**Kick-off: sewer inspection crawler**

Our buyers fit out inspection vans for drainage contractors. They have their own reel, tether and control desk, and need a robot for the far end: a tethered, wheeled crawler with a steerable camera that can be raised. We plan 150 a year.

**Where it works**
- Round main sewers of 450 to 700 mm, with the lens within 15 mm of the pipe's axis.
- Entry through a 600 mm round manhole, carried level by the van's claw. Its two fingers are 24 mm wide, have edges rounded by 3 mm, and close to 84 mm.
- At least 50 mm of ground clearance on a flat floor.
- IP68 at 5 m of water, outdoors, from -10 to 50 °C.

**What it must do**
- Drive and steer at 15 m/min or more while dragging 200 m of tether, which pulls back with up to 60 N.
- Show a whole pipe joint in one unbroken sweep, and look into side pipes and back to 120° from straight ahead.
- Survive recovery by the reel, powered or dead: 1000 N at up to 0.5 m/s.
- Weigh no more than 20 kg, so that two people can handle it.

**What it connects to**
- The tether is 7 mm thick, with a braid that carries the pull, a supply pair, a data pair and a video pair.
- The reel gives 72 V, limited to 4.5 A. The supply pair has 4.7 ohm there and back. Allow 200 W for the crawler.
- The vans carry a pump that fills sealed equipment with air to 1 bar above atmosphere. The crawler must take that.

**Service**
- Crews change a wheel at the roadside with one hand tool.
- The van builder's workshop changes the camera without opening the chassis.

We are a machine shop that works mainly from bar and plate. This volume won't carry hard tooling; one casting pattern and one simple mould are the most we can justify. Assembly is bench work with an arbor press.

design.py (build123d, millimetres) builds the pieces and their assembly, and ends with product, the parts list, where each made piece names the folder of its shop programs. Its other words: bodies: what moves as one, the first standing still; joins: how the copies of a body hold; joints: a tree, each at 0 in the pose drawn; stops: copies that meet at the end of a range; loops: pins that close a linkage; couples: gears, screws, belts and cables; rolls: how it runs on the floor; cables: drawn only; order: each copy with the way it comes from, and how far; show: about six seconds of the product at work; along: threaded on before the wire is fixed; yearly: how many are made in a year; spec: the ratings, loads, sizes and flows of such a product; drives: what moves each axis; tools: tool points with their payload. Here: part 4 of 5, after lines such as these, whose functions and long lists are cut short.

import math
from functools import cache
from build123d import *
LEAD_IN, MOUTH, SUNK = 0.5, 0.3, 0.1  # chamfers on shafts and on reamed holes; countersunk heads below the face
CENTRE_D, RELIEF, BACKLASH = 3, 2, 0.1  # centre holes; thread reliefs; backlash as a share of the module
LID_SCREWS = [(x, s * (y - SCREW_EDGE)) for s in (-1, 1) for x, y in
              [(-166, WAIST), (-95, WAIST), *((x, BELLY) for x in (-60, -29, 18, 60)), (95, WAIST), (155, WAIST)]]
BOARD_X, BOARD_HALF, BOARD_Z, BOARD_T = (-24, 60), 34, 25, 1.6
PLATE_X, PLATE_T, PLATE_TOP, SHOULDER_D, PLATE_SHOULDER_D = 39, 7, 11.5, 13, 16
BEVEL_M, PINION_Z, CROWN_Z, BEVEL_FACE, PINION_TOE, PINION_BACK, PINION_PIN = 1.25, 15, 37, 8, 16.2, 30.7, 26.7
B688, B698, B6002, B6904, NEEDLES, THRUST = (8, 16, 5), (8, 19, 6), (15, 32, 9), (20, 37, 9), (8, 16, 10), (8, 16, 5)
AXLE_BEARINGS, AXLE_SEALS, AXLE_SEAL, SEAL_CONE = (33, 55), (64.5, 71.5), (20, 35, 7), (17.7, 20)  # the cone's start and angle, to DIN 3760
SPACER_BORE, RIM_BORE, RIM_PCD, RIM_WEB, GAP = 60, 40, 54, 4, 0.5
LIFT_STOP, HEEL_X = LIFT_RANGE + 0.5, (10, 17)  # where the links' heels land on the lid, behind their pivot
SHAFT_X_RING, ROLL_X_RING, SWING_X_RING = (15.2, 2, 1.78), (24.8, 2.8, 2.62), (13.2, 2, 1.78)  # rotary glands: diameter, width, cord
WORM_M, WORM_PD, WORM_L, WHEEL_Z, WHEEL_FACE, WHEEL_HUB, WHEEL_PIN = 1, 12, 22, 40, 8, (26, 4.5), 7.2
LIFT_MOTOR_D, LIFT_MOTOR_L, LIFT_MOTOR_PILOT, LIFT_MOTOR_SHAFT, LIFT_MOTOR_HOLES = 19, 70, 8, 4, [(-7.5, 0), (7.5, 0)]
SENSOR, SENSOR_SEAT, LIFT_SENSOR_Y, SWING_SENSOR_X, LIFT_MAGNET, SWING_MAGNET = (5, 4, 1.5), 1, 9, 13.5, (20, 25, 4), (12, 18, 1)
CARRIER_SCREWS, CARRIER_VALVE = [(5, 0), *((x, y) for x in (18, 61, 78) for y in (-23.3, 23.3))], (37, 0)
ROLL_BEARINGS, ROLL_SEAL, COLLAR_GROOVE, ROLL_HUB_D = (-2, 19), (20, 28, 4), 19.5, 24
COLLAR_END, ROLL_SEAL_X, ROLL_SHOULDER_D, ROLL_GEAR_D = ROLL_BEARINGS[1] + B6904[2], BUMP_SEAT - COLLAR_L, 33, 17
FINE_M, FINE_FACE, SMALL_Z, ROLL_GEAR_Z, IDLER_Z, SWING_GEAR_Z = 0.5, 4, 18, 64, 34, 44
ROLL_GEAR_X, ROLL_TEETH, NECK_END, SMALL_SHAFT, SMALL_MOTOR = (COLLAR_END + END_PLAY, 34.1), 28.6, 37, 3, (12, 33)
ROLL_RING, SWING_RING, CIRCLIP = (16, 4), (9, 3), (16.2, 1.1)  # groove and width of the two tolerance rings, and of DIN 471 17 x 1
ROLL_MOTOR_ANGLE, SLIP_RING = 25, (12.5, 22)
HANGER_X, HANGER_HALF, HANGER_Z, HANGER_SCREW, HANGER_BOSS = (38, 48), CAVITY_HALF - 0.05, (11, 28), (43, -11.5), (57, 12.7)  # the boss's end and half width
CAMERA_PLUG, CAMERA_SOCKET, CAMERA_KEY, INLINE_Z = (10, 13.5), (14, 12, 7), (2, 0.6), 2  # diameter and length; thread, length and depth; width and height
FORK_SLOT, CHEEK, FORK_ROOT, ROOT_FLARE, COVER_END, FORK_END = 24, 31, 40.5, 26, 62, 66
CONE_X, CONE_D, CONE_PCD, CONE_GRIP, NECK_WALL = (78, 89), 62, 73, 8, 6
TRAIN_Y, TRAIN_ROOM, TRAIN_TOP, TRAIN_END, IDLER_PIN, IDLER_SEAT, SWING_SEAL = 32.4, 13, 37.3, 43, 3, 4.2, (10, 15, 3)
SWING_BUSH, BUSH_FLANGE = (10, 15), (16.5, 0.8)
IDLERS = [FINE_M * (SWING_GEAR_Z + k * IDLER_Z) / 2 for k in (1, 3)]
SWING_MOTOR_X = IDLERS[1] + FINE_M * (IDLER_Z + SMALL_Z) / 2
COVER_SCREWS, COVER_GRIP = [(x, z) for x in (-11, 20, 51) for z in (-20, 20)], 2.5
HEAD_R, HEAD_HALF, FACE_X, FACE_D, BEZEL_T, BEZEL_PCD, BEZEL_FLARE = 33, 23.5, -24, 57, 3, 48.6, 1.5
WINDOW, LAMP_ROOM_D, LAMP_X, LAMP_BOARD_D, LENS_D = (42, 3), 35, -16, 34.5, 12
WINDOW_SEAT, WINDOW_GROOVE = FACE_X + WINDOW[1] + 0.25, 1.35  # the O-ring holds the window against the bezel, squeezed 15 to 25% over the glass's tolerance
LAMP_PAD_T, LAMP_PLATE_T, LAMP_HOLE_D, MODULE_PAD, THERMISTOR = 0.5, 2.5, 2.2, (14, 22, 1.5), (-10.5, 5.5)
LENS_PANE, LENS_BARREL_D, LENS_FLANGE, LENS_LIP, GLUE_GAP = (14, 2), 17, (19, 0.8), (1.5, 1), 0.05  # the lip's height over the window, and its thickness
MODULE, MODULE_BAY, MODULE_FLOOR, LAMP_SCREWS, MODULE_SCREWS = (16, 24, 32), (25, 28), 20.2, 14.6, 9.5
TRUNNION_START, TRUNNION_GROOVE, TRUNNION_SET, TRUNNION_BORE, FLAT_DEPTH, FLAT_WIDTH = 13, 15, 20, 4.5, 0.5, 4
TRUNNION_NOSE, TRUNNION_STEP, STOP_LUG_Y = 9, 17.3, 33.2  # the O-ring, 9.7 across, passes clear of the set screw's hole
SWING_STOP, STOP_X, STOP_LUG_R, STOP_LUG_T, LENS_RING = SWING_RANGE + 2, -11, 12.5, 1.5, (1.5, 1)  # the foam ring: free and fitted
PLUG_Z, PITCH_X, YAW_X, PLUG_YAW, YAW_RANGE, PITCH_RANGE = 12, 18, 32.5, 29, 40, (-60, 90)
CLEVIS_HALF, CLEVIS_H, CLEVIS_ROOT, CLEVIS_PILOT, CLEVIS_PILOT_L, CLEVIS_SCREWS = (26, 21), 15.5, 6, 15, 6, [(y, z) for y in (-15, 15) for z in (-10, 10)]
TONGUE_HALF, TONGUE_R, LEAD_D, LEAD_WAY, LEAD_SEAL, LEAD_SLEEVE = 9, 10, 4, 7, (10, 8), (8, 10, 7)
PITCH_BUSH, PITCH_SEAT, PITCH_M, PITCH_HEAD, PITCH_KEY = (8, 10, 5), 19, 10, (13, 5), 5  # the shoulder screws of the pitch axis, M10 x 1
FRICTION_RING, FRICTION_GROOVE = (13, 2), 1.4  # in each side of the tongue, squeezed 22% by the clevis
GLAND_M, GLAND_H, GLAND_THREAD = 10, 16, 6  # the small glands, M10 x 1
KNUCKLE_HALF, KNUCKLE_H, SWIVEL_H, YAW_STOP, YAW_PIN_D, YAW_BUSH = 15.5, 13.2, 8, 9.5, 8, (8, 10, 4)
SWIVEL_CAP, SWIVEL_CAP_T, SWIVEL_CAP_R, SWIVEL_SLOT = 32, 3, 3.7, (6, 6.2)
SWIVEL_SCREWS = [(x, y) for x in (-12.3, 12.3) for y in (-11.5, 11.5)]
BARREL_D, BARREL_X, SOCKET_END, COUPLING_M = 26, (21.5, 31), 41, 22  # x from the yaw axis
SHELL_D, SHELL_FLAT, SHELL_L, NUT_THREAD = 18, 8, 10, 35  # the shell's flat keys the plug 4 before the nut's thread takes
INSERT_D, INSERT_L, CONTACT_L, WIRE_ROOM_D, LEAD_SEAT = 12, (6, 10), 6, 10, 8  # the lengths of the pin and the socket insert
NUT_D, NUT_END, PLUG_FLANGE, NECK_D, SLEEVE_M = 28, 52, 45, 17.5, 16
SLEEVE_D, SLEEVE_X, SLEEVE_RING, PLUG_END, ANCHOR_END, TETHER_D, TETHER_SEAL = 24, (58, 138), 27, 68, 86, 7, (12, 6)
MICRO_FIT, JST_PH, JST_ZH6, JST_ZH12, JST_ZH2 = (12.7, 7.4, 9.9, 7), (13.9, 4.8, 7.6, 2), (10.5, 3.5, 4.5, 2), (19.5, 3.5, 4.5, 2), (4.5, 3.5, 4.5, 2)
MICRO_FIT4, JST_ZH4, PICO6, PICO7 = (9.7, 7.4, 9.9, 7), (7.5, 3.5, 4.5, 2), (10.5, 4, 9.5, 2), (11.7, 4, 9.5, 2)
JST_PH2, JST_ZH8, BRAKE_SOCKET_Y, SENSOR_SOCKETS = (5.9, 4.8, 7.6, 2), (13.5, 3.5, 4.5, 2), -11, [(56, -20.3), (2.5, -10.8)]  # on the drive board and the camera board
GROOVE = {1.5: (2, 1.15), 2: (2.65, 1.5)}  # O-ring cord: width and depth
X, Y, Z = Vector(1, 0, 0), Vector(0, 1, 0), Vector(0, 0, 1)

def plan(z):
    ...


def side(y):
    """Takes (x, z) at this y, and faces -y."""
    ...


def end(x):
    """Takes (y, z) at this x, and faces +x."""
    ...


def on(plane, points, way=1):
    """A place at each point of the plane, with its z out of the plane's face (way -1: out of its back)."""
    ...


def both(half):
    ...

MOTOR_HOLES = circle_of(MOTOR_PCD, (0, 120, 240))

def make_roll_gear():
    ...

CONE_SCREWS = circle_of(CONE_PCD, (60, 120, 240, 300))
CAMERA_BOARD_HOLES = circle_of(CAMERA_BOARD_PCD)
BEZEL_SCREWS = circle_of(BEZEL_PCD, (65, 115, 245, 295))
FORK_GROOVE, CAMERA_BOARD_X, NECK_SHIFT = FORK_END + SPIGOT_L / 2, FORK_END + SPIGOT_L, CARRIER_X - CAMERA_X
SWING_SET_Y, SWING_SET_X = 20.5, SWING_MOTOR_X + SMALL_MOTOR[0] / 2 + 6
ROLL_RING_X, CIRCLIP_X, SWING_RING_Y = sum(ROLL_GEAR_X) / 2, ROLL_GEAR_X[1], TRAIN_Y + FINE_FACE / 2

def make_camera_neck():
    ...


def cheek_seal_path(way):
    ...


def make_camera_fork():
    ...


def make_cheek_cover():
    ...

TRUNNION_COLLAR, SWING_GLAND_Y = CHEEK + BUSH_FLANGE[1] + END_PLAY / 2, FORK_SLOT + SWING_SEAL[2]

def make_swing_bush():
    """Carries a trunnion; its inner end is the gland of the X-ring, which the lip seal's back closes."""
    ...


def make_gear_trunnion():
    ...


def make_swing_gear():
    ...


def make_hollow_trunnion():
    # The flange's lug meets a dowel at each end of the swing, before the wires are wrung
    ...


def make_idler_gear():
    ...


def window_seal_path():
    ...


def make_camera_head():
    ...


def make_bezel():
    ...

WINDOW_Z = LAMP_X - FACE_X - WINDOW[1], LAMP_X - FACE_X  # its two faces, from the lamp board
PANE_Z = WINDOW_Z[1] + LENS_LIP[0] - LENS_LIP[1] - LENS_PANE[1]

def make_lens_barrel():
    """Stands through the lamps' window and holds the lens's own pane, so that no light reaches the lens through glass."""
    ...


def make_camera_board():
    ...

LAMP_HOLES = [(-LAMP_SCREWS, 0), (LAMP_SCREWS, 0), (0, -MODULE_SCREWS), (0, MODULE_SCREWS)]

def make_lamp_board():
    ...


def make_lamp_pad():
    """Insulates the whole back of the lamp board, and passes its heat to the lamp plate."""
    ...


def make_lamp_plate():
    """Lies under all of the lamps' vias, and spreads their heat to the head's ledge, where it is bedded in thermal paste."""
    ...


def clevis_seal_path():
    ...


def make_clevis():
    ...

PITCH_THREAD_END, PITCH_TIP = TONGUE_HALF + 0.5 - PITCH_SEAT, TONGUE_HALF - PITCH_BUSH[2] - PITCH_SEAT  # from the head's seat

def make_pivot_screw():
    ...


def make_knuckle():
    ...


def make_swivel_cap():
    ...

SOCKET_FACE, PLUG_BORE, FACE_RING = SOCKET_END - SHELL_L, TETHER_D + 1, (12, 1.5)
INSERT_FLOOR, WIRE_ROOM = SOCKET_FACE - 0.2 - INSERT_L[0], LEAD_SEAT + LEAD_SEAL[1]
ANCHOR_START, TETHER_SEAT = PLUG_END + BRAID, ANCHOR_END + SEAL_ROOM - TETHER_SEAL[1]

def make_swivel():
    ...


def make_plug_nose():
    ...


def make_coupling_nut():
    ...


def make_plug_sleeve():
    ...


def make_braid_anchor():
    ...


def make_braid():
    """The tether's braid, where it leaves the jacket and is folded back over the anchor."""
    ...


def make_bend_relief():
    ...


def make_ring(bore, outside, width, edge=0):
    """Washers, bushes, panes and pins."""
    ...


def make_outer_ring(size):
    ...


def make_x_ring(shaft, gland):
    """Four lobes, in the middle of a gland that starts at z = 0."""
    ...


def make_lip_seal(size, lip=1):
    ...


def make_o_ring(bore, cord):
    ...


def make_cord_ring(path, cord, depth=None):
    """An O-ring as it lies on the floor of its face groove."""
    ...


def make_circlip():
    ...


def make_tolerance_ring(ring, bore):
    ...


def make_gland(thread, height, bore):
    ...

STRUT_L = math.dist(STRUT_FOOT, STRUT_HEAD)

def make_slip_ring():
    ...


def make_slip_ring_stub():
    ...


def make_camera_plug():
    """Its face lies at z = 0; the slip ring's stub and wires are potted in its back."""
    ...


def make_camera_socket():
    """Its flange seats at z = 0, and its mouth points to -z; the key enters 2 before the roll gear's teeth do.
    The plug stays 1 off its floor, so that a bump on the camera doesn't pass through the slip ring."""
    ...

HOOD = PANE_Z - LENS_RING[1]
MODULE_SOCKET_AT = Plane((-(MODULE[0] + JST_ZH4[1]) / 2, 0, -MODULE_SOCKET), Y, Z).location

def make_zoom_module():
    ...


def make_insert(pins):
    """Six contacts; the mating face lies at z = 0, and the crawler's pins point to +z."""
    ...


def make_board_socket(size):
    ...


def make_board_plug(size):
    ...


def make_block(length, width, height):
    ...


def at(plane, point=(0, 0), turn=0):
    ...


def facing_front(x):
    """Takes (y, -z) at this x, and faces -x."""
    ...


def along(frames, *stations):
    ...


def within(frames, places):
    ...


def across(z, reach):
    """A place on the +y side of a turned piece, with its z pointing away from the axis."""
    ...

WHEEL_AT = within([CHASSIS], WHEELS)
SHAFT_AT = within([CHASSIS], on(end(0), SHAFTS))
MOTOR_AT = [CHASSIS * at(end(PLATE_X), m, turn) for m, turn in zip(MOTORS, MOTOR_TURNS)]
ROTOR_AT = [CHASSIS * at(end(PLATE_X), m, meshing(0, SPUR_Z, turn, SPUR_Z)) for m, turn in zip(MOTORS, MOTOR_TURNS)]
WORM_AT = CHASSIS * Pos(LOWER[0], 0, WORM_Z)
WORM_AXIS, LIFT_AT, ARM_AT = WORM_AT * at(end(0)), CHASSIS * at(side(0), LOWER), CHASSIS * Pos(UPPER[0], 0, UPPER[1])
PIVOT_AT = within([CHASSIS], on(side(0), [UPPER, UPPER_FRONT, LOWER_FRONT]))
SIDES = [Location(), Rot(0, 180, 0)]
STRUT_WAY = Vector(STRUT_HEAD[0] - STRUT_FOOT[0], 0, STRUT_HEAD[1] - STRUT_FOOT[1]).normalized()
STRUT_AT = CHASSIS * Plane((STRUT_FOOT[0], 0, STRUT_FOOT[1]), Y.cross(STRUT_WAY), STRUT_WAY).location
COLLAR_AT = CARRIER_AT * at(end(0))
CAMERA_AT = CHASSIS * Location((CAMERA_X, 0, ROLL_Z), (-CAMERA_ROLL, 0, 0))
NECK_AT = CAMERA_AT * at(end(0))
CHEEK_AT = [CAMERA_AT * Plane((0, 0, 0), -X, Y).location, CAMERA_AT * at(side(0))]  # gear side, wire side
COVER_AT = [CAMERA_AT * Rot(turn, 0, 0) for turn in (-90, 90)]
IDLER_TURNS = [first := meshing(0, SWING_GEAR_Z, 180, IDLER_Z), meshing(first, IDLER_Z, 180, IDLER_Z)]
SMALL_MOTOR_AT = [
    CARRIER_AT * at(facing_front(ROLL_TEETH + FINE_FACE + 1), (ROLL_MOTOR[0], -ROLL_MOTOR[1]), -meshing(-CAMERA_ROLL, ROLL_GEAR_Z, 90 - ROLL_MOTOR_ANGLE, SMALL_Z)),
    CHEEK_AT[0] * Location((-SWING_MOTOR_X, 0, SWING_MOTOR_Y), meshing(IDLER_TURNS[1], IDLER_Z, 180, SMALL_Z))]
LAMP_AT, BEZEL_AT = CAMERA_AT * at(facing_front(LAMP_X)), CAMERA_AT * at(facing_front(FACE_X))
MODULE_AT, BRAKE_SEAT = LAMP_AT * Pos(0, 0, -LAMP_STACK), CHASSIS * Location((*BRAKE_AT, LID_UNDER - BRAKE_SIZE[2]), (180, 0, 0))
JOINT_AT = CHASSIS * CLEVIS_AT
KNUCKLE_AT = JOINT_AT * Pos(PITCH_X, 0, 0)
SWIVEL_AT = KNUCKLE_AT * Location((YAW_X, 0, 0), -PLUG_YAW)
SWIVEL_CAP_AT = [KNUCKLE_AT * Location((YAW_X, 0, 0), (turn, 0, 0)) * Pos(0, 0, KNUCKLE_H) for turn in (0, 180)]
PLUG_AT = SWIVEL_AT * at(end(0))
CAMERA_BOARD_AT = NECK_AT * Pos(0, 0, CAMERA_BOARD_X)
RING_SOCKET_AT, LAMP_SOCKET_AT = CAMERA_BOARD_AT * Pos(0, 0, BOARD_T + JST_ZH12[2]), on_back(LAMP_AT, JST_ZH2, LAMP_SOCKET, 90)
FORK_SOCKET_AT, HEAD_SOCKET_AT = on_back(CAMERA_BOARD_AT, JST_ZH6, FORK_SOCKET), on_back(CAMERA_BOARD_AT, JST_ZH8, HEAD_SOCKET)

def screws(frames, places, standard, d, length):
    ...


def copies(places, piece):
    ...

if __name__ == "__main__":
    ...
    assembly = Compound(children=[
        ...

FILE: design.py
        *copies(along([COLLAR_AT], *ROLL_BEARINGS), make_outer_ring(B6904)),  # Roll bearing outer ring
        NECK_AT * Pos(0, 0, NECK_SHIFT) * make_roll_gear(),  # Roll gear-1
        NECK_AT * Pos(0, 0, NECK_SHIFT + ROLL_RING_X) * make_tolerance_ring(ROLL_RING, ROLL_GEAR_D),  # Roll tolerance ring-1
        NECK_AT * Pos(0, 0, NECK_SHIFT + CIRCLIP_X + 0.05) * make_circlip(),  # Neck circlip-1
        COLLAR_AT * Pos(0, 0, NECK_END - SLIP_RING[1]) * make_slip_ring(),  # Slip ring barrel-1
        COLLAR_AT * Pos(0, 0, NECK_END - SLIP_RING[1]) * make_slip_ring_stub(),  # Slip ring stub-1
        COLLAR_AT * Pos(0, 0, NECK_END + GAP + CAMERA_PLUG[1]) * make_camera_plug(),  # Camera plug-1
        COLLAR_AT * Pos(0, 0, HANGER_BOSS[0]) * make_camera_socket(),  # Camera socket-1
        NECK_AT * make_camera_neck(),  # Camera neck-1
        *screws([NECK_AT], on(plan(FORK_END + CONE_GRIP), CONE_SCREWS), "ISO4762", 3, 12),  # Neck screw
        CAMERA_AT * make_camera_fork(),  # Camera fork-1
        NECK_AT * Pos(0, 0, FORK_GROOVE) * make_o_ring(59.7, 1.5),  # Fork O-ring-1
        CAMERA_BOARD_AT * make_camera_board(),  # Camera board-1
        RING_SOCKET_AT * make_board_socket(JST_ZH12),  # Slip ring socket-1
        RING_SOCKET_AT * make_board_plug(JST_ZH12),  # Slip ring plug-1
        FORK_SOCKET_AT * make_board_socket(JST_ZH6),  # Fork socket-1
        FORK_SOCKET_AT * make_board_plug(JST_ZH6),  # Fork plug-1
        HEAD_SOCKET_AT * make_board_socket(JST_ZH8),  # Head socket-1
        HEAD_SOCKET_AT * make_board_plug(JST_ZH8),  # Head plug-1
        *screws([NECK_AT], on(plan(CAMERA_BOARD_X + BOARD_T), CAMERA_BOARD_HOLES), "ISO4762", 2.5, 6),  # Camera board screw
        *screws([NECK_AT], on(plan(SWING_SET_X - 0.02), [(SWING_SET_Y, 0)]), "ISO4026", 3, 6),  # Swing motor set screw
        *copies(COVER_AT, make_cheek_cover()),  # Cheek cover
        *copies([CAMERA_AT, CAMERA_AT * Rot(180, 0, 0)], make_cord_ring(cheek_seal_path(1), 1.5)),  # Cheek O-ring
        *screws(COVER_AT, on(plan(CHEEK + COVER_GRIP), COVER_SCREWS), "ISO4762", 2.5, 6),  # Cheek screw
        *copies(CHEEK_AT, make_swing_bush()),  # Swing bush
        *copies(along(CHEEK_AT, SWING_GLAND_Y), make_x_ring(SWING_BUSH[0], SWING_X_RING)),  # Swing X-ring seal
        *copies(along(CHEEK_AT, FORK_SLOT), make_lip_seal(SWING_SEAL)),  # Swing seal
        CHEEK_AT[0] * make_gear_trunnion(),  # Gear trunnion-1
        CHEEK_AT[0] * Pos(0, 0, SWING_RING_Y) * make_tolerance_ring(SWING_RING, SWING_BUSH[0]),  # Swing tolerance ring-1
        CHEEK_AT[0] * make_swing_gear(),  # Swing gear-1
        CHEEK_AT[1] * make_hollow_trunnion(),  # Hollow trunnion-1
        CHEEK_AT[1] * Pos(0, 0, STOP_LUG_Y - SWING_MAGNET[2]) * make_ring(*SWING_MAGNET),  # Swing magnet-1
        *copies(along(CHEEK_AT, TRUNNION_GROOVE), make_o_ring(TRUNNION_NOSE - 2 * GROOVE[1.5][1], 1.5)),  # Trunnion O-ring
        *screws(CHEEK_AT, [across(TRUNNION_SET, SWING_BUSH[0] / 2 - FLAT_DEPTH + 6)], "ISO4026", 3, 6),  # Trunnion set screw
        *copies([CHEEK_AT[0] * Location((-x, 0, 0), turn) for x, turn in zip(IDLERS, IDLER_TURNS)], make_idler_gear()),  # Idler gear
        *copies([CHEEK_AT[0] * Pos(-x, 0, CHEEK - IDLER_SEAT) for x in IDLERS], make_ring(0, IDLER_PIN, 10, 0.3)),  # Idler dowel
        CHEEK_AT[1] * Pos(STOP_X, 0, CHEEK - IDLER_SEAT) * make_ring(0, IDLER_PIN, 10, 0.3),  # Stop dowel-1
        CAMERA_AT * make_camera_head(),  # Camera head-1
        LAMP_AT * make_lamp_board(),  # Lamp board-1
        LAMP_SOCKET_AT * make_board_socket(JST_ZH2),  # Lamp socket-1
        LAMP_SOCKET_AT * make_board_plug(JST_ZH2),  # Lamp plug-1
        LAMP_AT * Pos(0, 0, -LAMP_PAD_T) * make_lamp_pad(),  # Lamp pad-1
        MODULE_AT * make_lamp_plate(),  # Lamp plate-1
        MODULE_AT * Pos(*THERMISTOR, -1) * make_ring(0, 2.1, 3, 0.4),  # Thermistor-1
        MODULE_AT * make_zoom_module(),  # Zoom module-1
        MODULE_AT * Pos(0, 0, -MODULE[2] - MODULE_PAD[2]) * make_block(*MODULE_PAD),  # Module pad-1
        MODULE_AT * MODULE_SOCKET_AT * make_board_plug(JST_ZH4),  # Module plug-1
        LAMP_AT * Pos(0, 0, HOOD) * make_ring(LENS_D - 2, LENS_PANE[0], LENS_RING[0]),  # Lens ring-1
        *screws([LAMP_AT], on(plan(BOARD_T), LAMP_HOLES), "ISO4762", 2, 8),  # Lamp board screw
        CAMERA_AT * make_cord_ring(window_seal_path(), 2, WINDOW_GROOVE),  # Window O-ring-1
        LAMP_AT * Pos(0, 0, WINDOW_Z[0]) * make_ring(LENS_BARREL_D + 2 * GLUE_GAP, *WINDOW, 0.2),  # Window-1
        LAMP_AT * make_lens_barrel(),  # Lens barrel-1
        LAMP_AT * Pos(0, 0, PANE_Z) * make_ring(0, *LENS_PANE, 0.2),  # Lens pane-1
        BEZEL_AT * make_bezel(),  # Bezel-1
        *screws([BEZEL_AT], on(plan(BEZEL_T), BEZEL_SCREWS), "ISO10642", 2.5, 8),  # Bezel screw
        JOINT_AT * make_clevis(),  # Clevis-1
        JOINT_AT * make_cord_ring(clevis_seal_path(), 1.5),  # Clevis O-ring-1
        JOINT_AT * at(facing_front(-CLEVIS_PILOT_L)) * make_gland(GLAND_M, GLAND_H, LEAD_D),  # Lead gland-1
        *screws([JOINT_AT], on(end(CLEVIS_ROOT), CLEVIS_SCREWS), "ISO4762", 4, 12),  # Clevis screw
        *copies(along(within([KNUCKLE_AT * at(side(0))], SIDES), PITCH_SEAT), make_pivot_screw()),  # Pivot screw
        *copies(along(within([KNUCKLE_AT * at(side(0))], SIDES), TONGUE_HALF - PITCH_BUSH[2]), make_ring(*PITCH_BUSH, 0.2)),  # Knuckle bush
        *copies(along(within([KNUCKLE_AT * at(side(0))], SIDES), TONGUE_HALF - FRICTION_GROOVE + FRICTION_RING[1] / 2), make_o_ring(*FRICTION_RING)),  # Friction ring
        KNUCKLE_AT * make_knuckle(),  # Knuckle-1
        KNUCKLE_AT * at(end(CLEVIS_H)) * make_ring(LEAD_SLEEVE[0], LEAD_SLEEVE[1] + 0.1, LEAD_SLEEVE[2]),  # Lead sleeve-1
        *copies(SWIVEL_CAP_AT, make_swivel_cap()),  # Swivel cap
        *screws(SWIVEL_CAP_AT, on(plan(SWIVEL_CAP_T), SWIVEL_SCREWS), "ISO10642", 2.5, 6),  # Swivel cap screw
        SWIVEL_AT * make_swivel(),  # Swivel-1
        *copies(along(within([SWIVEL_AT], SIDES), SWIVEL_H - YAW_BUSH[2] - MOUTH), make_ring(*YAW_BUSH, 0.2)),  # Swivel bush
        PLUG_AT * Pos(0, 0, LEAD_SEAT) * make_ring(LEAD_D, *LEAD_SEAL),  # Lead seal-1
        PLUG_AT * Pos(0, 0, INSERT_FLOOR + INSERT_L[0]) * make_insert(True),  # Pin insert-1
        PLUG_AT * Pos(0, 0, SOCKET_FACE) * make_insert(False),  # Socket insert-1
        PLUG_AT * make_plug_nose(),  # Plug nose-1
        PLUG_AT * Pos(0, 0, SOCKET_FACE - GROOVE[FACE_RING[1]][1] + FACE_RING[1] / 2) * make_o_ring(*FACE_RING),  # Plug O-ring-1
        PLUG_AT * Pos(0, 0, TETHER_SEAT) * make_ring(TETHER_D, *TETHER_SEAL),  # Tether seal-1
        PLUG_AT * make_coupling_nut(),  # Coupling nut-1
        PLUG_AT * make_plug_sleeve(),  # Plug sleeve-1
        PLUG_AT * make_braid_anchor(),  # Braid anchor-1
        PLUG_AT * make_braid(),  # Tether braid-1
        PLUG_AT * make_bend_relief(),  # Bend relief-1
    ])


# ---------------------------------------------------------------- the product
def named(piece, *numbers):
    return [f"{piece}-{n}" for n in numbers or (1,)]


def upto(piece, count, first=1):
    return named(piece, *range(first, first + count))


def each(*pieces, number=1):
    return [f"{piece}-{number}" for piece in pieces]


def rings(bearing, *numbers):
    return named(f"{bearing} bearing inner ring", *numbers) + named(f"{bearing} bearing outer ring", *numbers)


def spot(frame, *point):
    return list((frame * Pos(*point)).position) if point else list(frame.position)


def way(frame, direction=Z):
    return list((frame * Pos(direction)).position - frame.position)


def put(names, source=None, travel=30):
    step = {"put": [names] if isinstance(names, str) else names}
    return step | ({"from": list(source), "travel": travel} if source is not None else {})


def group(name, *steps):
    return {"group": name, "steps": list(steps)}


def hinge(name, on_body, moves, frame, axis, **more):
    return {"name": name, "type": "hinge", "on": on_body, "moves": moves, "at": spot(frame), "axis": list(axis), **more}


def made(name, material, finish, **more):
    return {name: {"folder": name.lower().replace(" ", "_"), "material": material, "finish": finish, **more}}


def bought(names, what, finish="stainless steel", **more):
    return {name: {"bought": what, "finish": finish, **more} for name in names.split(", ")}


def thread(male, d, pitch, start, stop, point=(0, 0)):
    return {"male": male, "d": d, "pitch": pitch, "from": [*point, start], "to": [*point, stop]}


ALUMINIUM, STAINLESS, MARINE, BRASS = "aluminium 6061-T6", "stainless steel 303", "stainless steel 316", "brass C360"
SILVER, PALE, GREY, BLACK = (f"{colour} anodised aluminium" for colour in ("#cfd1d4", "#b9c4d4", "#8d98a6", "#23262c"))
NBR = {"finish": "black rubber", "material": "rubber NBR"}
WHEEL_NAMES = ["left front wheel", "left rear wheel", "right front wheel", "right rear wheel"]
HANDS = [(1, "left", 1), (2, "right", -1)]
CAMERA_Y, CAMERA_UP = way(CAMERA_AT, Y), way(CAMERA_AT, Z)
PLUG_WAY = Vector(way(PLUG_AT))

PIECES = {
    **made("Housing", "brass CC754S", "nickel"), **made("Lid", ALUMINIUM, SILVER), **made("Motor plate", ALUMINIUM, "aluminium"),
    **made("Shaft bracket", ALUMINIUM, "aluminium"), **made("Line shaft", "alloy steel 42CrMo4", "blackened steel"),
    **made("Spur gear", "case-hardening steel 16MnCr5", "steel"), **made("Hub", ALUMINIUM, PALE),
    **made("Gear cover", ALUMINIUM, "aluminium"), **made("Cable tray", "PA12", "white plastic"),
    **made("Axle", MARINE, "chrome"), **made("Wheel spacer", ALUMINIUM, PALE), **made("Rim half", ALUMINIUM, SILVER),
    **made("Lift base", ALUMINIUM, SILVER), **made("Worm cradle", ALUMINIUM, "aluminium"), **made("Bearing keeper", "stainless steel 304", "stainless steel"),
    **made("Motor flange", "stainless steel 304", "stainless steel"), **made("Clutch hub", "alloy steel 42CrMo4", "blackened steel"),
    **made("Worm", "case-hardening steel 16MnCr5", "steel"), **made("Lift shaft", MARINE, "chrome"),
    **made("Lower link", "stainless steel 304", "stainless steel"), **made("Upper arm", ALUMINIUM, SILVER), **made("Arm cap", ALUMINIUM, SILVER),
    **made("Pivot pin", STAINLESS, "stainless steel"), **made("Gas spring pin", STAINLESS, "stainless steel"),
    **made("Carrier", ALUMINIUM, SILVER), **made("Carrier lid", ALUMINIUM, SILVER), **made("Roll hanger", ALUMINIUM, "aluminium"),
    **made("Roll collar", ALUMINIUM, SILVER), **made("Roll gear", BRASS, "brass"), **made("Camera pinion", STAINLESS, "stainless steel"),
    **made("Camera neck", ALUMINIUM, "#8f8c8e anodised aluminium"), **made("Camera fork", ALUMINIUM, GREY), **made("Cheek cover", ALUMINIUM, GREY),
    **made("Swing gear", STAINLESS, "stainless steel"), **made("Idler gear", BRASS, "brass"), **made("Lens barrel", ALUMINIUM, BLACK),
    **made("Gear trunnion", MARINE, "chrome"), **made("Hollow trunnion", MARINE, "chrome"),
    **made("Swing bush", "phosphor bronze", "bronze"), **made("Roll spacer", ALUMINIUM, "aluminium"), **made("Lamp plate", ALUMINIUM, "aluminium"),
    **made("Lamp pad", "silicone", "grey rubber"),
    **made("Camera head", ALUMINIUM, "#b4b7bf anodised aluminium"), **made("Bezel", ALUMINIUM, GREY),
    **made("Clevis", STAINLESS, "stainless steel"), **made("Knuckle", ALUMINIUM, BLACK), **made("Swivel cap", ALUMINIUM, BLACK),
    **made("Pivot screw", MARINE, "stainless steel", threads=[thread(True, PITCH_M, 1, -RELIEF, PITCH_THREAD_END)]),
    **made("Swivel", MARINE, "blackened steel", threads=[{"male": True, "d": COUPLING_M, "pitch": 1, "from": [BARREL_X[1] + RELIEF, 0, 0], "to": [SOCKET_END, 0, 0]}]),
    **made("Plug nose", MARINE, "blackened steel", threads=[thread(True, SLEEVE_M, 1, SLEEVE_X[0] + RELIEF, PLUG_END)]),
    **made("Coupling nut", BRASS, "nickel", threads=[thread(False, COUPLING_M, 1, NUT_THREAD, SOCKET_END + RELIEF)]),
    **made("Plug sleeve", BRASS, "brass", threads=[thread(False, SLEEVE_M, 1, SLEEVE_X[0], PLUG_END + RELIEF)]),
    **made("Braid anchor", BRASS, "brass"), **made("Bend relief", "rubber NBR", "#33363e rubber"),
    **made("Drive board", "FR4", "green"), **made("Camera board", "FR4", "green"), **made("Lamp board", "FR4", "white"),
    **bought("Drive motor", "DC gear motor 26 mm, 36 V 75 W, planetary 128:1, 4.5 N m, with Hall encoder", "black steel", grams=270,
             threads=[thread(False, 3, 0.5, 0, -7, hole) for hole in MOTOR_HOLES]),
    **bought("Drive motor shaft", "DC gear motor 26 mm, 36 V 75 W, planetary 128:1, 4.5 N m, with Hall encoder", "steel", grams=16),
    **bought("Lift motor", "DC gear motor 19 mm, 12 V 6 W, planetary 186:1, 0.9 N m, with encoder", "black steel", grams=95,
             threads=[thread(False, 2, 0.4, 0, -4, hole) for hole in LIFT_MOTOR_HOLES]),
    **bought("Lift motor shaft", "DC gear motor 19 mm, 12 V 6 W, planetary 186:1, 0.9 N m, with encoder", "steel", grams=1.6),
    **bought("Camera motor", "DC gear motor 12 mm, 12 V 1 W, planetary 256:1, 0.17 N m, with encoder", "steel", grams=19),
    **bought("Camera motor shaft", "DC gear motor 12 mm, 12 V 1 W, planetary 256:1, 0.17 N m, with encoder", "steel", grams=0.6),
    **bought("Bevel pinion", "bevel gear, module 1.25, 15 teeth, case-hardened, sold bored and cross-drilled", "steel", material="case-hardening steel 16MnCr5"),
    **bought("Bevel wheel", "bevel gear, module 1.25, 37 teeth, case-hardened, sold with a 12 mm hexagon bore", "steel", material="case-hardening steel 16MnCr5"),
    **bought("Worm wheel", "throated worm wheel, module 1, 40 teeth, for a right-hand single start, bore 20", "bronze", material="phosphor bronze"),
    **bought("Converter", "isolated DC/DC converter, chassis mount, 36 to 75 V in, 36 V 240 W out, with leads", "black anodised aluminium", grams=70),
    **bought("Brake resistor", "power resistor TO-247, 27 ohm, rated 100 W on a heat sink, with leads", "black plastic", grams=4),
    **bought("Angle sensor", "magnetic angle sensor TMAG5273, 3.3 V, I2C, potted, with lead", "black plastic", grams=0.2),
    **bought("Lift magnet", "ring magnet 25 x 20 x 4, magnetised across", "nickel", grams=5),
    **bought("Swing magnet", "ring magnet 18 x 12 x 1, magnetised across", "nickel", grams=1),
    **bought("Thermistor", "NTC thermistor 10k, bead with leads", "black plastic", grams=0.1),
    **bought("Tyre", "pneumatic tyre 200 x 56 (56-94), block tread", "#24262d rubber", material="rubber NR"),
    **bought("Inner tube", "inner tube 200 x 56 with angled valve", "black rubber", material="rubber"),
    **bought("Motor bearing inner ring, Motor bearing outer ring, Worm bearing inner ring, Worm bearing outer ring", "BEARING 688", "steel"),
    **bought("Shaft bearing inner ring, Shaft bearing outer ring", "BEARING 698", "steel"),
    **bought("Needle bearing inner ring, Needle bearing outer ring", "needle bearing HK 1210 with inner ring, 8 x 16 x 10", "steel"),
    **bought("Thrust bearing inner ring, Thrust bearing outer ring", "thrust ball bearing F8-16M, 8 x 16 x 5", "steel"),
    **bought("Thrust shim", "shim ring 11 x 16 x 0.5", "steel"), **bought("Neck circlip", "circlip DIN 471 17 x 1", flexible=True),
    **bought("Axle bearing inner ring, Axle bearing outer ring", "BEARING 6002", "steel"),
    **bought("Roll bearing inner ring, Roll bearing outer ring", "BEARING 6904", "steel"),
    # In a head-on bump the neck slides 0.3 in its bearings and lands on this washer, so that the races take none of it
    **bought("Thrust washer", "polymer thrust washer 26 x 44 x 1.5", "dark grey plastic", material="acetal (POM)"),
    **bought("Lift shaft bush", "plain bush 12 x 14 x 4", "bronze", material="sintered bronze"),
    **bought("Pivot bush", "polymer plain bush 8 x 10 x 10", "dark grey plastic", material="acetal (POM)"),
    **bought("Swivel bush", "polymer plain bush 8 x 10 x 4", "dark grey plastic", material="acetal (POM)"),
    **bought("Knuckle bush", "fibre-filled plain bush 8 x 10 x 5 for use under water, 75 MPa", "dark grey plastic", material="PPS-GF40"),
    # With 1.2 N m or more the pair holds the plug's 0.5 where the tether leaves it, clear of the pipe's floor; 10 N across the plug's tip fold it
    **bought("Friction ring", "O-ring 13 x 2, 90 Shore A", **NBR),
    # The lift's slip clutch: it holds four times what the gas spring leaves of the weight, and gives before the worm wheel's teeth do
    **bought("Tolerance ring", "tolerance ring 20 x 8, slips at 12 N m", grams=1, flexible=True),
    # The camera's slip clutches give at the drives' peak, before a knock strips a gearhead
    **bought("Roll tolerance ring", "tolerance ring 17 x 4, slips at 0.75 N m", grams=0.3, flexible=True),
    **bought("Swing tolerance ring", "tolerance ring 10 x 3, slips at 0.5 N m", grams=0.1, flexible=True),
    **bought("Lens ring", "foam ring 10 x 14 x 1.5, keeps the lamps' light from the lens", "black foam", material="foam"),
    **bought("Tether braid", "the tether's own aramid braid, folded back", "yellow fabric", material="fabric"),
    # The inner seal of each axle holds the housing's air, the outer one the water
    **bought("Axle seal", "pressure shaft seal 20 x 35 x 7, short lip, rated 5 bar", **NBR),
    **bought("Lift shaft seal", "shaft seal 12 x 18 x 3 with dust lip", **NBR),
    **bought("Roll seal", "shaft seal 20 x 28 x 4 with dust lip", **NBR), **bought("Swing seal", "shaft seal 10 x 15 x 3 with dust lip", **NBR),
    # Behind each of those three, with grease between, an X-ring seals both ways to 50 bar
    **bought("Lift X-ring seal", "X-ring 12.42 x 1.78", **NBR), **bought("Roll X-ring seal", "X-ring 20.29 x 2.62", **NBR), **bought("Swing X-ring seal", "X-ring 10.2 x 1.78", **NBR),
    **bought("Lead seal", "cable sealing bush 4 x 10 x 8", **NBR), **bought("Tether seal", "cable sealing bush 7 x 12 x 6", **NBR),
    **bought("Lead sleeve", "cable sleeve 8 x 10 x 7", **NBR), **bought("Hub O-ring", "ORING 45x2", **NBR), **bought("Plug O-ring", "ORING 12x1.5", **NBR),
    # These three are drawn as they lie, stretched by 1 to 5%
    **bought("Collar O-ring", "O-ring 39 x 1.5", **NBR), **bought("Fork O-ring", "O-ring 59 x 1.5", **NBR),
    **bought("Trunnion O-ring", "O-ring 6.5 x 1.5", **NBR),
    **bought("Lid O-ring", "O-ring 235 x 2", **NBR), **bought("Lift base O-ring", "O-ring 126 x 1.5", **NBR),
    **bought("Carrier O-ring", "O-ring 49 x 1.5", **NBR), **bought("Cheek O-ring", "O-ring 56 x 1.5", **NBR),
    **bought("Window O-ring", "O-ring 37.5 x 2", **NBR), **bought("Clevis O-ring", "O-ring 20 x 1.5", **NBR),
    **bought("Lift buffer", "rubber buffer 16 x 28 with M4 stud", **NBR, threads=[thread(True, 4, 0.7, 0, -6)]),
    **bought("Thermal pad", "thermal pad 18 x 42 x 1", "grey rubber", material="silicone"), **bought("Module pad", "thermal pad 14 x 22 x 1.5", "grey rubber", material="silicone"),
    **bought("Lid gland", "cable gland M12 x 1.5 with sealing ring, IP68", "black plastic", material="PA6", threads=[thread(True, 12, 1.5, 0, -GLAND_THREAD)]),
    **bought("Carrier gland, Lead gland", "cable gland M10 x 1 with sealing ring, IP68", "nickel", material=BRASS, threads=[thread(True, GLAND_M, 1, 0, -GLAND_THREAD)]),
    **bought("Fill valve", "tyre-type fill valve M8 x 1 with sealing ring and cap", "nickel", material=BRASS, threads=[thread(True, 8, 1, 0, -6)]),
    **bought("Gas spring tube", "gas spring 4/12, stroke 70, 181 extended, 50 N, stainless, welded eyes", grams=40),
    **bought("Gas spring rod", "gas spring 4/12, stroke 70, 181 extended, 50 N, stainless, welded eyes", grams=15),
    **bought("Slip ring barrel", "capsule slip ring 12.5 mm, 12 ways, 2 A", "black plastic", grams=8),
    **bought("Slip ring stub", "capsule slip ring 12.5 mm, 12 ways, 2 A", "black plastic", grams=2),
    **bought("Camera plug", "round keyed plug, 12 poles, 2 A, for potting", "black plastic", grams=2),
    **bought("Camera socket", "round keyed panel socket M14 x 1, 12 poles, 2 A", "black plastic", grams=4, threads=[thread(True, CAMERA_SOCKET[0], 1, 0, -CAMERA_SOCKET[1])]),
    **bought("Zoom module", "autofocus camera module 12 V 1.5 W, digital zoom set over its video pair", "black plastic", grams=28,
             threads=[thread(False, 2, 0.4, 0, -5, hole) for hole in LAMP_HOLES[2:]]),
    **bought("Window", "toughened glass ring 42 x 17.1 x 3, ground to +-0.1", "clear", material="glass"),
    **bought("Lens pane", "sapphire window 14 x 2", "clear", material="glass"),
    **bought("Socket insert", "six-pole socket insert with key flat, 125 V 8 A", "black plastic", grams=3),
    **bought("Pin insert", "six-pole pin insert with key flat, 125 V 8 A", "black plastic", grams=2),
    **bought("Converter socket", "Micro-Fit 43045-0400 header, 4 poles, 8 A", "black plastic", material="PA6"),
    **bought("Converter plug", "Micro-Fit 43025-0400 keyed plug, 4 poles, 8 A", "black plastic", material="PA6"),
    **bought("Module plug", "JST ZH keyed plug, 4 poles, 1 A", "white plastic", material="PA6"),
    **{name: piece for use, poles in (("Arm", 6), ("Roll", 7)) for half, what in (("socket", "in-line socket"), ("plug", "keyed plug"))
       for name, piece in bought(f"{use} {half}", f"PicoBlade {what}, {poles} poles, 1 A", "white plastic", material="PA6").items()},
    **bought("Power socket", "Micro-Fit 43045-0600 header, 6 poles, 8 A", "black plastic", material="PA6"),
    **bought("Power plug", "Micro-Fit 43025-0600 keyed plug, 6 poles, 8 A", "black plastic", material="PA6"),
    **{name: piece for use, series, poles, amps in (("Signal", "PH", 6, 2), ("Slip ring", "ZH", 12, 1), ("Fork", "ZH", 6, 1), ("Lamp", "ZH", 2, 1),
                                                    ("Resistor", "PH", 2, 2), ("Head", "ZH", 8, 1), ("Sensor", "ZH", 4, 1))
       for half, what in (("socket", "header"), ("plug", "keyed plug"))
       for name, piece in bought(f"{use} {half}", f"JST {series} {what}, {poles} poles, {amps} A", "white plastic", material="PA6").items()},
    **bought("Spur gear pin, Bevel pinion pin", "spring pin ISO 8750 2.5 x 14", "steel"), **bought("Clutch pin", "spring pin ISO 8750 3 x 24", "steel"),
    **bought("Foot dowel", "ISO2338 4x12"), **bought("Idler dowel, Stop dowel, Gear cover dowel", "ISO2338 3x10"), **bought("Gas spring dowel", "ISO2338 6x36"),
    **bought("Pivot clip", "DIN6799 6"), **bought("Gas spring clip", "DIN6799 4"),
    **bought("Bevel wheel washer, Link washer", "large washer ISO 7093 M5"), **bought("Wheel washer", "thick washer DIN 6340 M8"),
    **bought("Gear cover screw", "ISO4762 M5x30, thread lock", "blackened steel"), **bought("Hanger screw", "ISO4762 M4x35, thread lock"),
    **bought("Converter screw", "ISO4762 M3x8, thread lock"), **bought("Tray screw", "ISO7380 M3x5, thread lock"),
    **bought("Resistor screw", "ISO7380 M3x10, thread lock"), **bought("Resistor washer", "large washer ISO 7093 M3"),
    **bought("Camera lock screw", "set screw with dog point ISO 4028 M5 x 8, thread lock patch", threads=[thread(True, 5, 0.8, 0, -5.5)]),
    **bought("Foot screw", "ISO4762 M4x20, thread lock", "blackened steel"),
    **bought("Lid screw", "ISO7380 M4x12"), **bought("Bevel wheel screw, Link screw", "ISO7380 M5x10, thread lock"),
    **bought("Lamp board screw", "ISO4762 M2x8, thread lock"), **bought("Camera board screw, Cheek screw", "ISO4762 M2.5x6"), **bought("Drive board screw", "ISO4762 M3x6"),
    **bought("Keeper screw, Flange screw", "ISO4762 M2.5x6, thread lock"),
    **bought("Neck screw", "ISO4762 M3x12, thread lock"), **bought("Clevis screw", "ISO4762 M4x12, thread lock"), **bought("Hub screw", "ISO4762 M4x16, thread lock"),
    **bought("Rim screw", "ISO4762 M5x16, thread lock"), **bought("Wheel bolt", "ISO4762 M8x16, thread lock"),
    **bought("Lift motor screw", "ISO10642 M2x5, thread lock"), **bought("Swivel cap screw", "ISO10642 M2.5x6, thread lock"), **bought("Bezel screw", "ISO10642 M2.5x8"),
    **bought("Carrier screw", "ISO10642 M3x10"), **bought("Motor screw, Arm cap screw, Cradle screw", "ISO10642 M3x12, thread lock"),
    **bought("Lift base screw", "ISO10642 M4x16, thread lock"),
    **bought("Worm set screw", "ISO4026 M3x3, thread lock"),
    **bought("Roll motor set screw", "ISO4026 M3x4, thread lock"), **bought("Swing motor set screw, Trunnion set screw", "ISO4026 M3x6, thread lock"),
}

BODIES = {
    "chassis": ["Housing-1"],
    **{name: [*each("Axle", "Bevel wheel", "Bevel wheel washer", "Bevel wheel screw", "Wheel spacer", "Tyre", "Inner tube", "Wheel washer", "Wheel bolt", number=k),
              *upto("Axle bearing inner ring", 2, 2 * k - 1), *upto("Rim half", 2, 2 * k - 1), *upto("Rim screw", 4, 4 * k - 3)] for k, name in enumerate(WHEEL_NAMES, 1)},
    **{f"{hand} line shaft": [f"Line shaft-{k}", *each("Spur gear", "Spur gear pin", number=k + 2), *upto("Bevel pinion", 2, 2 * k - 1),
                              *upto("Bevel pinion pin", 2, 2 * k - 1), f"Shaft bearing inner ring-{k}", *upto("Needle bearing inner ring", 2, 2 * k - 1)] for k, hand, _ in HANDS},
    **{f"{hand} motor": each("Drive motor shaft", "Spur gear", "Spur gear pin", "Motor bearing inner ring", number=k) for k, hand, _ in HANDS},
    "worm": [*each("Worm", "Worm set screw", "Lift motor shaft"), *upto("Worm bearing inner ring", 2), *upto("Thrust bearing inner ring", 2)],
    "lower links": [*each("Lift shaft", "Worm wheel", "Clutch hub", "Tolerance ring", "Clutch pin", "Lift magnet"), *upto("Lower link", 2), *upto("Link washer", 2), *upto("Link screw", 2),
                    "Pivot pin-3", "Pivot clip-3"],

    "upper arm": [*each("Upper arm", "Arm cap", "Gas spring pin"), *upto("Arm cap screw", 2), *upto("Pivot pin", 2), *upto("Pivot clip", 2), *upto("Gas spring clip", 2)],
    "gas spring tube": ["Gas spring tube-1"], "gas spring rod": ["Gas spring rod-1"],
    "carrier": [*each("Carrier", "Carrier lid", "Carrier O-ring", "Carrier gland", "Roll hanger", "Camera motor", "Roll motor set screw", "Roll collar", "Collar O-ring",
                      "Roll seal", "Roll X-ring seal", "Roll spacer", "Thrust washer", "Slip ring stub", "Camera plug", "Camera socket", "Hanger screw", "Arm socket", "Arm plug", "Roll socket", "Roll plug"),
                "Fill valve-2", *upto("Carrier screw", len(CARRIER_SCREWS)), *upto("Camera lock screw", 2), *upto("Roll bearing outer ring", 2), *upto("Pivot bush", 4, 3)],
    "roll pinion": each("Camera motor shaft", "Camera pinion"),
    "fork": [*each("Camera fork", "Camera neck", "Roll gear", "Roll tolerance ring", "Neck circlip", "Slip ring barrel", "Fork O-ring", "Camera board", "Swing motor set screw", "Stop dowel"),
             *each("Camera motor", "Angle sensor", "Sensor socket", "Sensor plug", number=2), *each("Slip ring socket", "Slip ring plug", "Fork socket", "Fork plug", "Head socket", "Head plug"),
             *upto("Neck screw", 4), *upto("Camera board screw", 4), *upto("Cheek screw", 12),
             *(c for piece in ("Roll bearing inner ring", "Cheek cover", "Cheek O-ring", "Swing bush", "Swing seal", "Swing X-ring seal", "Idler dowel") for c in upto(piece, 2))],
    "first idler": ["Idler gear-1"], "second idler": ["Idler gear-2"],
    "swing pinion": each("Camera motor shaft", "Camera pinion", number=2),
    "head": [*each("Camera head", "Gear trunnion", "Swing tolerance ring", "Swing gear", "Hollow trunnion", "Lamp board", "Lamp socket", "Lamp plug", "Lamp pad", "Lamp plate"),
             *each("Swing magnet", "Thermistor", "Zoom module", "Module pad", "Module plug", "Lens ring", "Window O-ring", "Window", "Lens barrel", "Lens pane", "Bezel"),
             *upto("Lamp board screw", 4), *upto("Bezel screw", 4), *upto("Trunnion O-ring", 2), *upto("Trunnion set screw", 2)],
    "knuckle": ["Knuckle-1", "Lead sleeve-1", *upto("Knuckle bush", 2), *upto("Friction ring", 2), *upto("Swivel cap", 2), *upto("Swivel cap screw", 8)],
    "plug": [*each("Swivel", "Lead seal", "Pin insert", "Socket insert", "Plug nose", "Plug O-ring", "Tether seal", "Coupling nut", "Plug sleeve", "Braid anchor", "Bend relief"),
             *upto("Swivel bush", 2), "Tether braid-1"],
}


def pressed(names, *into):
    """Each copy is pressed into the one beside it in into, or all into the only one."""
    return [[name, into[k * len(into) // len(names)], "press"] for k, name in enumerate(names)]


JOINS = [
    *pressed(upto("Foot dowel", 3), "Housing-1"),
    *pressed([*upto("Shaft bearing outer ring", 2), *upto("Gear cover dowel", 2)], "Motor plate-1"), *pressed(upto("Motor bearing outer ring", 2), "Gear cover-1"),
    *pressed(upto("Needle bearing outer ring", 4), *upto("Shaft bracket", 2) * 2),
    # Retaining compound
    *([ring, f"Line shaft-{k}", "glue"] for k in (1, 2) for ring in (f"Shaft bearing inner ring-{k}", *upto("Needle bearing inner ring", 2, 2 * k - 1))),
    *([f"Motor bearing inner ring-{k}", f"Drive motor shaft-{k}", "glue"] for k in (1, 2)), *([f"Camera pinion-{k}", f"Camera motor shaft-{k}", "glue"] for k in (1, 2)),
    *pressed(upto("Spur gear pin", 4), *upto("Spur gear", 4)), *pressed(upto("Bevel pinion pin", 4), *upto("Bevel pinion", 4)),
    *pressed(upto("Axle bearing outer ring", 8), *upto("Hub", 4)), *pressed(upto("Axle seal", 8), *upto("Hub", 4)),
    *pressed(upto("Axle bearing inner ring", 8), *upto("Axle", 4)),
    *pressed(["Roll tolerance ring-1"] * 2, "Camera neck-1", "Roll gear-1"), *pressed(["Swing tolerance ring-1"] * 2, "Gear trunnion-1", "Swing gear-1"),
    *pressed(each("Arm plug", "Roll plug", "Module plug"), *each("Arm socket", "Roll socket", "Zoom module")),
    *pressed(["Clutch pin-1", "Tolerance ring-1"], "Clutch hub-1"), *pressed(["Tolerance ring-1"], "Worm wheel-1"),
    *pressed([*upto("Lift shaft bush", 2), *upto("Lift shaft seal", 2), *upto("Pivot bush", 2), "Gas spring dowel-1"], "Lift base-1"),
    *pressed(upto("Pivot bush", 4, 3), "Carrier-1"), *pressed([*upto("Roll bearing outer ring", 2), "Roll seal-1"], "Roll collar-1"),
    # The swing bushes go in wet with anaerobic retaining compound, on primer: it seals their seats, which the X-rings inside them don't
    *pressed([*upto("Swing bush", 2), *upto("Swing seal", 2), *upto("Idler dowel", 2), "Stop dowel-1"], "Camera fork-1"),
    *pressed(["Lead sleeve-1", *upto("Knuckle bush", 2)], "Knuckle-1"), *pressed(["Lead seal-1", *upto("Swivel bush", 2)], "Swivel-1"), *pressed(["Tether seal-1"], "Plug sleeve-1"),
    *([f"Pivot clip-{k}", f"Pivot pin-{k}", "snap"] for k in (1, 2, 3)), *([clip, "Gas spring pin-1", "snap"] for clip in upto("Gas spring clip", 2)),
    ["Thermal pad-1", "Lid-1", "glue"], ["Slip ring barrel-1", "Camera neck-1", "glue"], ["Pin insert-1", "Swivel-1", "glue"], ["Socket insert-1", "Plug nose-1", "glue"],
    ["Lens ring-1", "Zoom module-1", "glue"], ["Lens barrel-1", "Window-1", "glue"], ["Lens pane-1", "Lens barrel-1", "glue"],
    ["Lift magnet-1", "Clutch hub-1", "glue"], ["Swing magnet-1", "Hollow trunnion-1", "glue"], ["Angle sensor-1", "Worm cradle-1", "glue"], ["Angle sensor-2", "Camera fork-1", "glue"],
    ["Thermistor-1", "Lamp plate-1", "glue"], ["Module pad-1", "Zoom module-1", "glue"], ["Camera plug-1", "Slip ring stub-1", "glue"],
    ["Neck circlip-1", "Camera neck-1", "snap"], ["Bend relief-1", "Plug sleeve-1", "snap"],
    ["Plug sleeve-1", "Plug nose-1", "glue"],  # thread sealant
    *([socket, "Roll hanger-1", "glue"] for socket in each("Arm socket", "Roll socket")),  # a dab of silicone, which peels off
    *(join for use, count, board in (("Power", 3, "Drive"), ("Converter", 1, "Drive"), ("Signal", 2, "Drive"), ("Resistor", 1, "Drive"), ("Sensor", 1, "Drive"),
                                     ("Slip ring", 1, "Camera"), ("Fork", 1, "Camera"), ("Head", 1, "Camera"), ("Lamp", 1, "Lamp"))
      for k in range(1, count + 1) for join in ([f"{use} socket-{k}", f"{board} board-1", "solder"], [f"{use} plug-{k}", f"{use} socket-{k}", "press"])),
    ["Sensor socket-2", "Camera board-1", "solder"], ["Sensor plug-2", "Sensor socket-2", "press"],
]

JOINTS = [
    *(hinge(name, "chassis", name, frame * Pos(0, 0, AXLE_BEARINGS[1]), -Y) for name, frame in zip(WHEEL_NAMES, WHEEL_AT)),
    *(hinge(f"{hand} line shaft", "chassis", f"{hand} line shaft", SHAFT_AT[k - 1] * Pos(0, 0, PLATE_X), X) for k, hand, _ in HANDS),
    *(hinge(f"{hand} motor", "chassis", f"{hand} motor", MOTOR_AT[k - 1], X) for k, hand, _ in HANDS),
    hinge("lift", "chassis", "lower links", LIFT_AT, Y, range=[0, LIFT_STOP]), hinge("worm", "chassis", "worm", WORM_AT, X),
    hinge("arm pivot", "chassis", "upper arm", PIVOT_AT[0], Y), hinge("carrier pivot", "lower links", "carrier", PIVOT_AT[2], Y),
    hinge("gas spring foot", "chassis", "gas spring tube", STRUT_AT, Y),
    {"name": "gas spring", "type": "slide", "on": "gas spring tube", "moves": "gas spring rod", "at": spot(STRUT_AT, 0, 0, STRUT_L - 12), "axis": list(STRUT_WAY)},
    hinge("camera roll", "carrier", "fork", COLLAR_AT, X), hinge("roll pinion", "carrier", "roll pinion", SMALL_MOTOR_AT[0], X),
    hinge("camera swing", "fork", "head", CAMERA_AT, CAMERA_Y, range=list(both(SWING_STOP))),
    *(hinge(name, "fork", name, CAMERA_AT * Pos(x, TRAIN_Y, 0), CAMERA_Y) for name, x in zip(("first idler", "second idler", "swing pinion"), (*IDLERS, SWING_MOTOR_X))),
    hinge("plug pitch", "chassis", "knuckle", KNUCKLE_AT, -Y, range=list(PITCH_RANGE), holds_by=each("Friction ring", "Clevis"), lifted=True),
    hinge("plug yaw", "knuckle", "plug", SWIVEL_AT, Z, range=[PLUG_YAW - YAW_RANGE, PLUG_YAW + YAW_RANGE], holds_by="load"),
]


def couple(follows, drive, ratio, follower, driver):
    return {"follows": follows, "drive": drive, "ratio": ratio, "between": [follower, driver]}


# The gears, and the room between each pair of axle seals, are packed with grease, which isn't listed
COUPLES = [
    *(c for k, hand, turn in HANDS for c in (
        couple(f"{hand} line shaft", f"{hand} rear wheel", turn * CROWN_Z / PINION_Z, f"Bevel pinion-{2 * k}", f"Bevel wheel-{2 * k}"),
        couple(f"{hand} front wheel", f"{hand} line shaft", turn * PINION_Z / CROWN_Z, f"Bevel wheel-{2 * k - 1}", f"Bevel pinion-{2 * k - 1}"),
        couple(f"{hand} motor", f"{hand} line shaft", -1, f"Spur gear-{k}", f"Spur gear-{k + 2}"))),
    couple("worm", "lift", WHEEL_Z, "Worm-1", "Worm wheel-1"),
    couple("roll pinion", "camera roll", -ROLL_GEAR_Z / SMALL_Z, "Camera pinion-1", "Roll gear-1"),
    couple("first idler", "camera swing", -SWING_GEAR_Z / IDLER_Z, "Idler gear-1", "Swing gear-1"),
    couple("second idler", "first idler", -1, "Idler gear-2", "Idler gear-1"),
    couple("swing pinion", "second idler", -IDLER_Z / SMALL_Z, "Camera pinion-2", "Idler gear-2"),
]


def hub_steps(k):
    """The outer bearing is pressed onto the axle by its inner ring, and into the hub by its outer ring. The inner bearing is then pressed
    by both rings at once, with the axle's stub and the hub's nose on a stepped anvil. The seals go on last, over the axle's cone."""
    out = Vector(way(WHEEL_AT[k - 1]))
    return [group(f"axle {k}", put(f"Axle-{k}"), put(rings("Axle", 2 * k), -out, 50)),
            group(f"hub {k}", put(f"@axle {k}"), put(f"Hub-{k}", -out, 70), put(rings("Axle", 2 * k - 1), -out),
                  put(f"Axle seal-{2 * k - 1}", out, 60), put(f"Axle seal-{2 * k}", out, 55), put(f"Hub O-ring-{k}", -out),
                  put(f"Bevel wheel-{k}", -out), put(f"Bevel wheel washer-{k}", -out), put(f"Bevel wheel screw-{k}", -out)),
            put(f"@hub {k}", out), put(upto("Hub screw", 4, 4 * k - 3), out, 50)]


def wheel_steps(k):
    out = way(WHEEL_AT[k - 1])
    return [group(f"tyre {k}", put(f"Tyre-{k}"), put(f"Inner tube-{k}") | {"in_place": "threaded"}),  # the flat tube is tucked in
            group(f"wheel {k}", put(f"Wheel spacer-{k}"), put(f"Rim half-{2 * k - 1}", out), put(f"@tyre {k}", out, 60), put(f"Rim half-{2 * k}", out, 40),
                  put(upto("Rim screw", 4, 4 * k - 3), out, 45)),
            put(f"@wheel {k}", out, 70), put(f"Wheel washer-{k}", out), put(f"Wheel bolt-{k}", out, 45)]


def swing_seals(k, out):
    return [put(f"Swing seal-{k}", out), group(f"swing bush {k}", put(f"Swing bush-{k}"), put(f"Swing X-ring seal-{k}", -out)), put(f"@swing bush {k}", out)]


def worm_end(k, out):
    return [put(f"Thrust bearing inner ring-{k}", out), put(f"Thrust bearing outer ring-{k}", out), put(f"Thrust shim-{k}", out), put(rings("Worm", k), out)]


GEAR_SIDE, WIRE_SIDE = Vector(CAMERA_Y), -Vector(CAMERA_Y)
ORDER = [
    put("Housing-1"), put(upto("Foot dowel", 3), Z, 80),
    *(group(f"bracket {k}", put(f"Shaft bracket-{k}"), put(rings("Needle", k, k + 2), X)) for k in (1, 2)),
    group("gear cover", put("Gear cover-1"), put(rings("Motor", 1, 2), -X)),
    group("drive unit", put("Motor plate-1"), put(rings("Shaft", 1, 2), X), put(upto("Gear cover dowel", 2), X), put(upto("Drive motor", 2) + upto("Drive motor shaft", 2), -X, 70),
          put(upto("Motor screw", 6), X), put(upto("Spur gear", 2), X), *(put(f"Spur gear pin-{k}", way(ROTOR_AT[k - 1], Y)) for k in (1, 2)),
          put(upto("Line shaft", 2), -X, 190), put(upto("Spur gear", 2, 3), X, 70), put(upto("Spur gear pin", 2, 3), Z),
          put("@gear cover", X, 70), put("Gear cover screw-1", X, 45), put("@bracket 2", X, 40),
          put(named("Bevel pinion", 2, 4), X, 40), put(named("Bevel pinion", 1, 3), -X), put(upto("Bevel pinion pin", 4), Z), put("@bracket 1", -X, 60)),
    put("@drive unit", Z, 70), put(upto("Foot screw", 6), Z, 80), put("Cable tray-1", Z), put(upto("Tray screw", 3), Z),
    *(step for k in (1, 2, 3, 4) for step in hub_steps(k)),
    group("clevis", put("Clevis-1"), put("Clevis O-ring-1", -X), put("Lead gland-1", -X)),
    put("@clevis", X), put(upto("Clevis screw", 4), X, 50),
    group("socket", put("Swivel-1"), put("Swivel bush-1", Z), put("Swivel bush-2", -Z), put("Lead seal-1", PLUG_WAY, 35), put("Pin insert-1", PLUG_WAY),
          put("Plug O-ring-1", PLUG_WAY)),
    group("knuckle", put("Knuckle-1"), put("Knuckle bush-1", -Y), put("Knuckle bush-2", Y), put("Lead sleeve-1", X, 40), put("@socket", X, 40), put("Swivel cap-1", Z), put("Swivel cap-2", -Z),
          put(upto("Swivel cap screw", 4), Z), put(upto("Swivel cap screw", 4, 5), -Z), put("Friction ring-1", -Y), put("Friction ring-2", Y)),
    put("@knuckle", X, 40), put("Pivot screw-1", -Y), put("Pivot screw-2", Y),  # the friction rings slide in between two shims, which are then drawn out
    group("clutch", put("Clutch hub-1"), put("Tolerance ring-1") | {"in_place": "opened"}, put("Worm wheel-1", Y), put("Lift magnet-1", Y)),
    group("lift base", put("Lift base-1"), put(each("Lift shaft bush", "Pivot bush"), -Y), put(each("Lift shaft bush", "Pivot bush", number=2), Y),
          put("@clutch", -Z, 70), put("Lift shaft-1", -Y, 60), put("Clutch pin-1", -Z, 60),
          put("Lift X-ring seal-1", -Y), put("Lift X-ring seal-2", Y), put("Lift shaft seal-1", -Y), put("Lift shaft seal-2", Y),  # over a fitting sleeve that covers the hexagon
          put("Lift base O-ring-1", -Z), put(each("Gas spring tube", "Gas spring rod"), STRUT_WAY), put("Gas spring dowel-1", -Y, 45)),
    group("drive board", put("Drive board-1"), put([*upto("Power socket", 3), *upto("Signal socket", 2), *each("Converter socket", "Resistor socket", "Sensor socket")], -Z)),
    group("lift motor", put(each("Lift motor", "Lift motor shaft")), put("Motor flange-1", X), put(upto("Lift motor screw", 2), X)),
    group("worm", put("Worm-1"), *worm_end(1, -X), *worm_end(2, X)),
    group("lift drive", put("Worm cradle-1"), put("Angle sensor-1", Z), put("@worm", X, 60),
          put("Bearing keeper-1", X), put(upto("Keeper screw", 4), X), put("@lift motor", -X), put(upto("Flange screw", 4), -X), put("Worm set screw-1", Z)),
    group("lid", put("Lid-1"), put("@lift drive", Z), put(upto("Cradle screw", 4), -Z),
          put(each("Lid gland", "Lift buffer"), Z), put("Fill valve-1", Z), put("@lift base", Z, 40), put(upto("Lift base screw", 4), -Z),
          put("Brake resistor-1", -Z), put("Resistor washer-1", -Z), put("Resistor screw-1", -Z),
          put("Converter-1", -Z), put(upto("Converter screw", 4), -Z), put("Thermal pad-1", -Z), put("@drive board", -Z), put(upto("Drive board screw", 4), -Z),
          put([*upto("Power plug", 2), "Signal plug-1", "Resistor plug-1"], -X, 9), put("Sensor plug-1", -Z), put(["Power plug-3", "Signal plug-2", "Converter plug-1"], X, 15)),
    put("Lid O-ring-1", Z), put("@lid", Z, 40), put(upto("Lid screw", len(LID_SCREWS)), Z),
    group("module", put("Zoom module-1"), put("Module plug-1", -X, 10), put("Module pad-1", X)),
    group("lamp plate", put("Lamp plate-1"), put("Thermistor-1", X)),
    group("optics", put("Lamp board-1"), put("Lamp socket-1", X), put("Lamp pad-1", X), put("@lamp plate", X), put("Lamp plug-1", X), put("@module", X),
          put(upto("Lamp board screw", 2, 3), -X), put("Lens ring-1", -X)),
    group("window", put("Lens barrel-1"), put("Lens pane-1", X), put("Window-1", -X)),
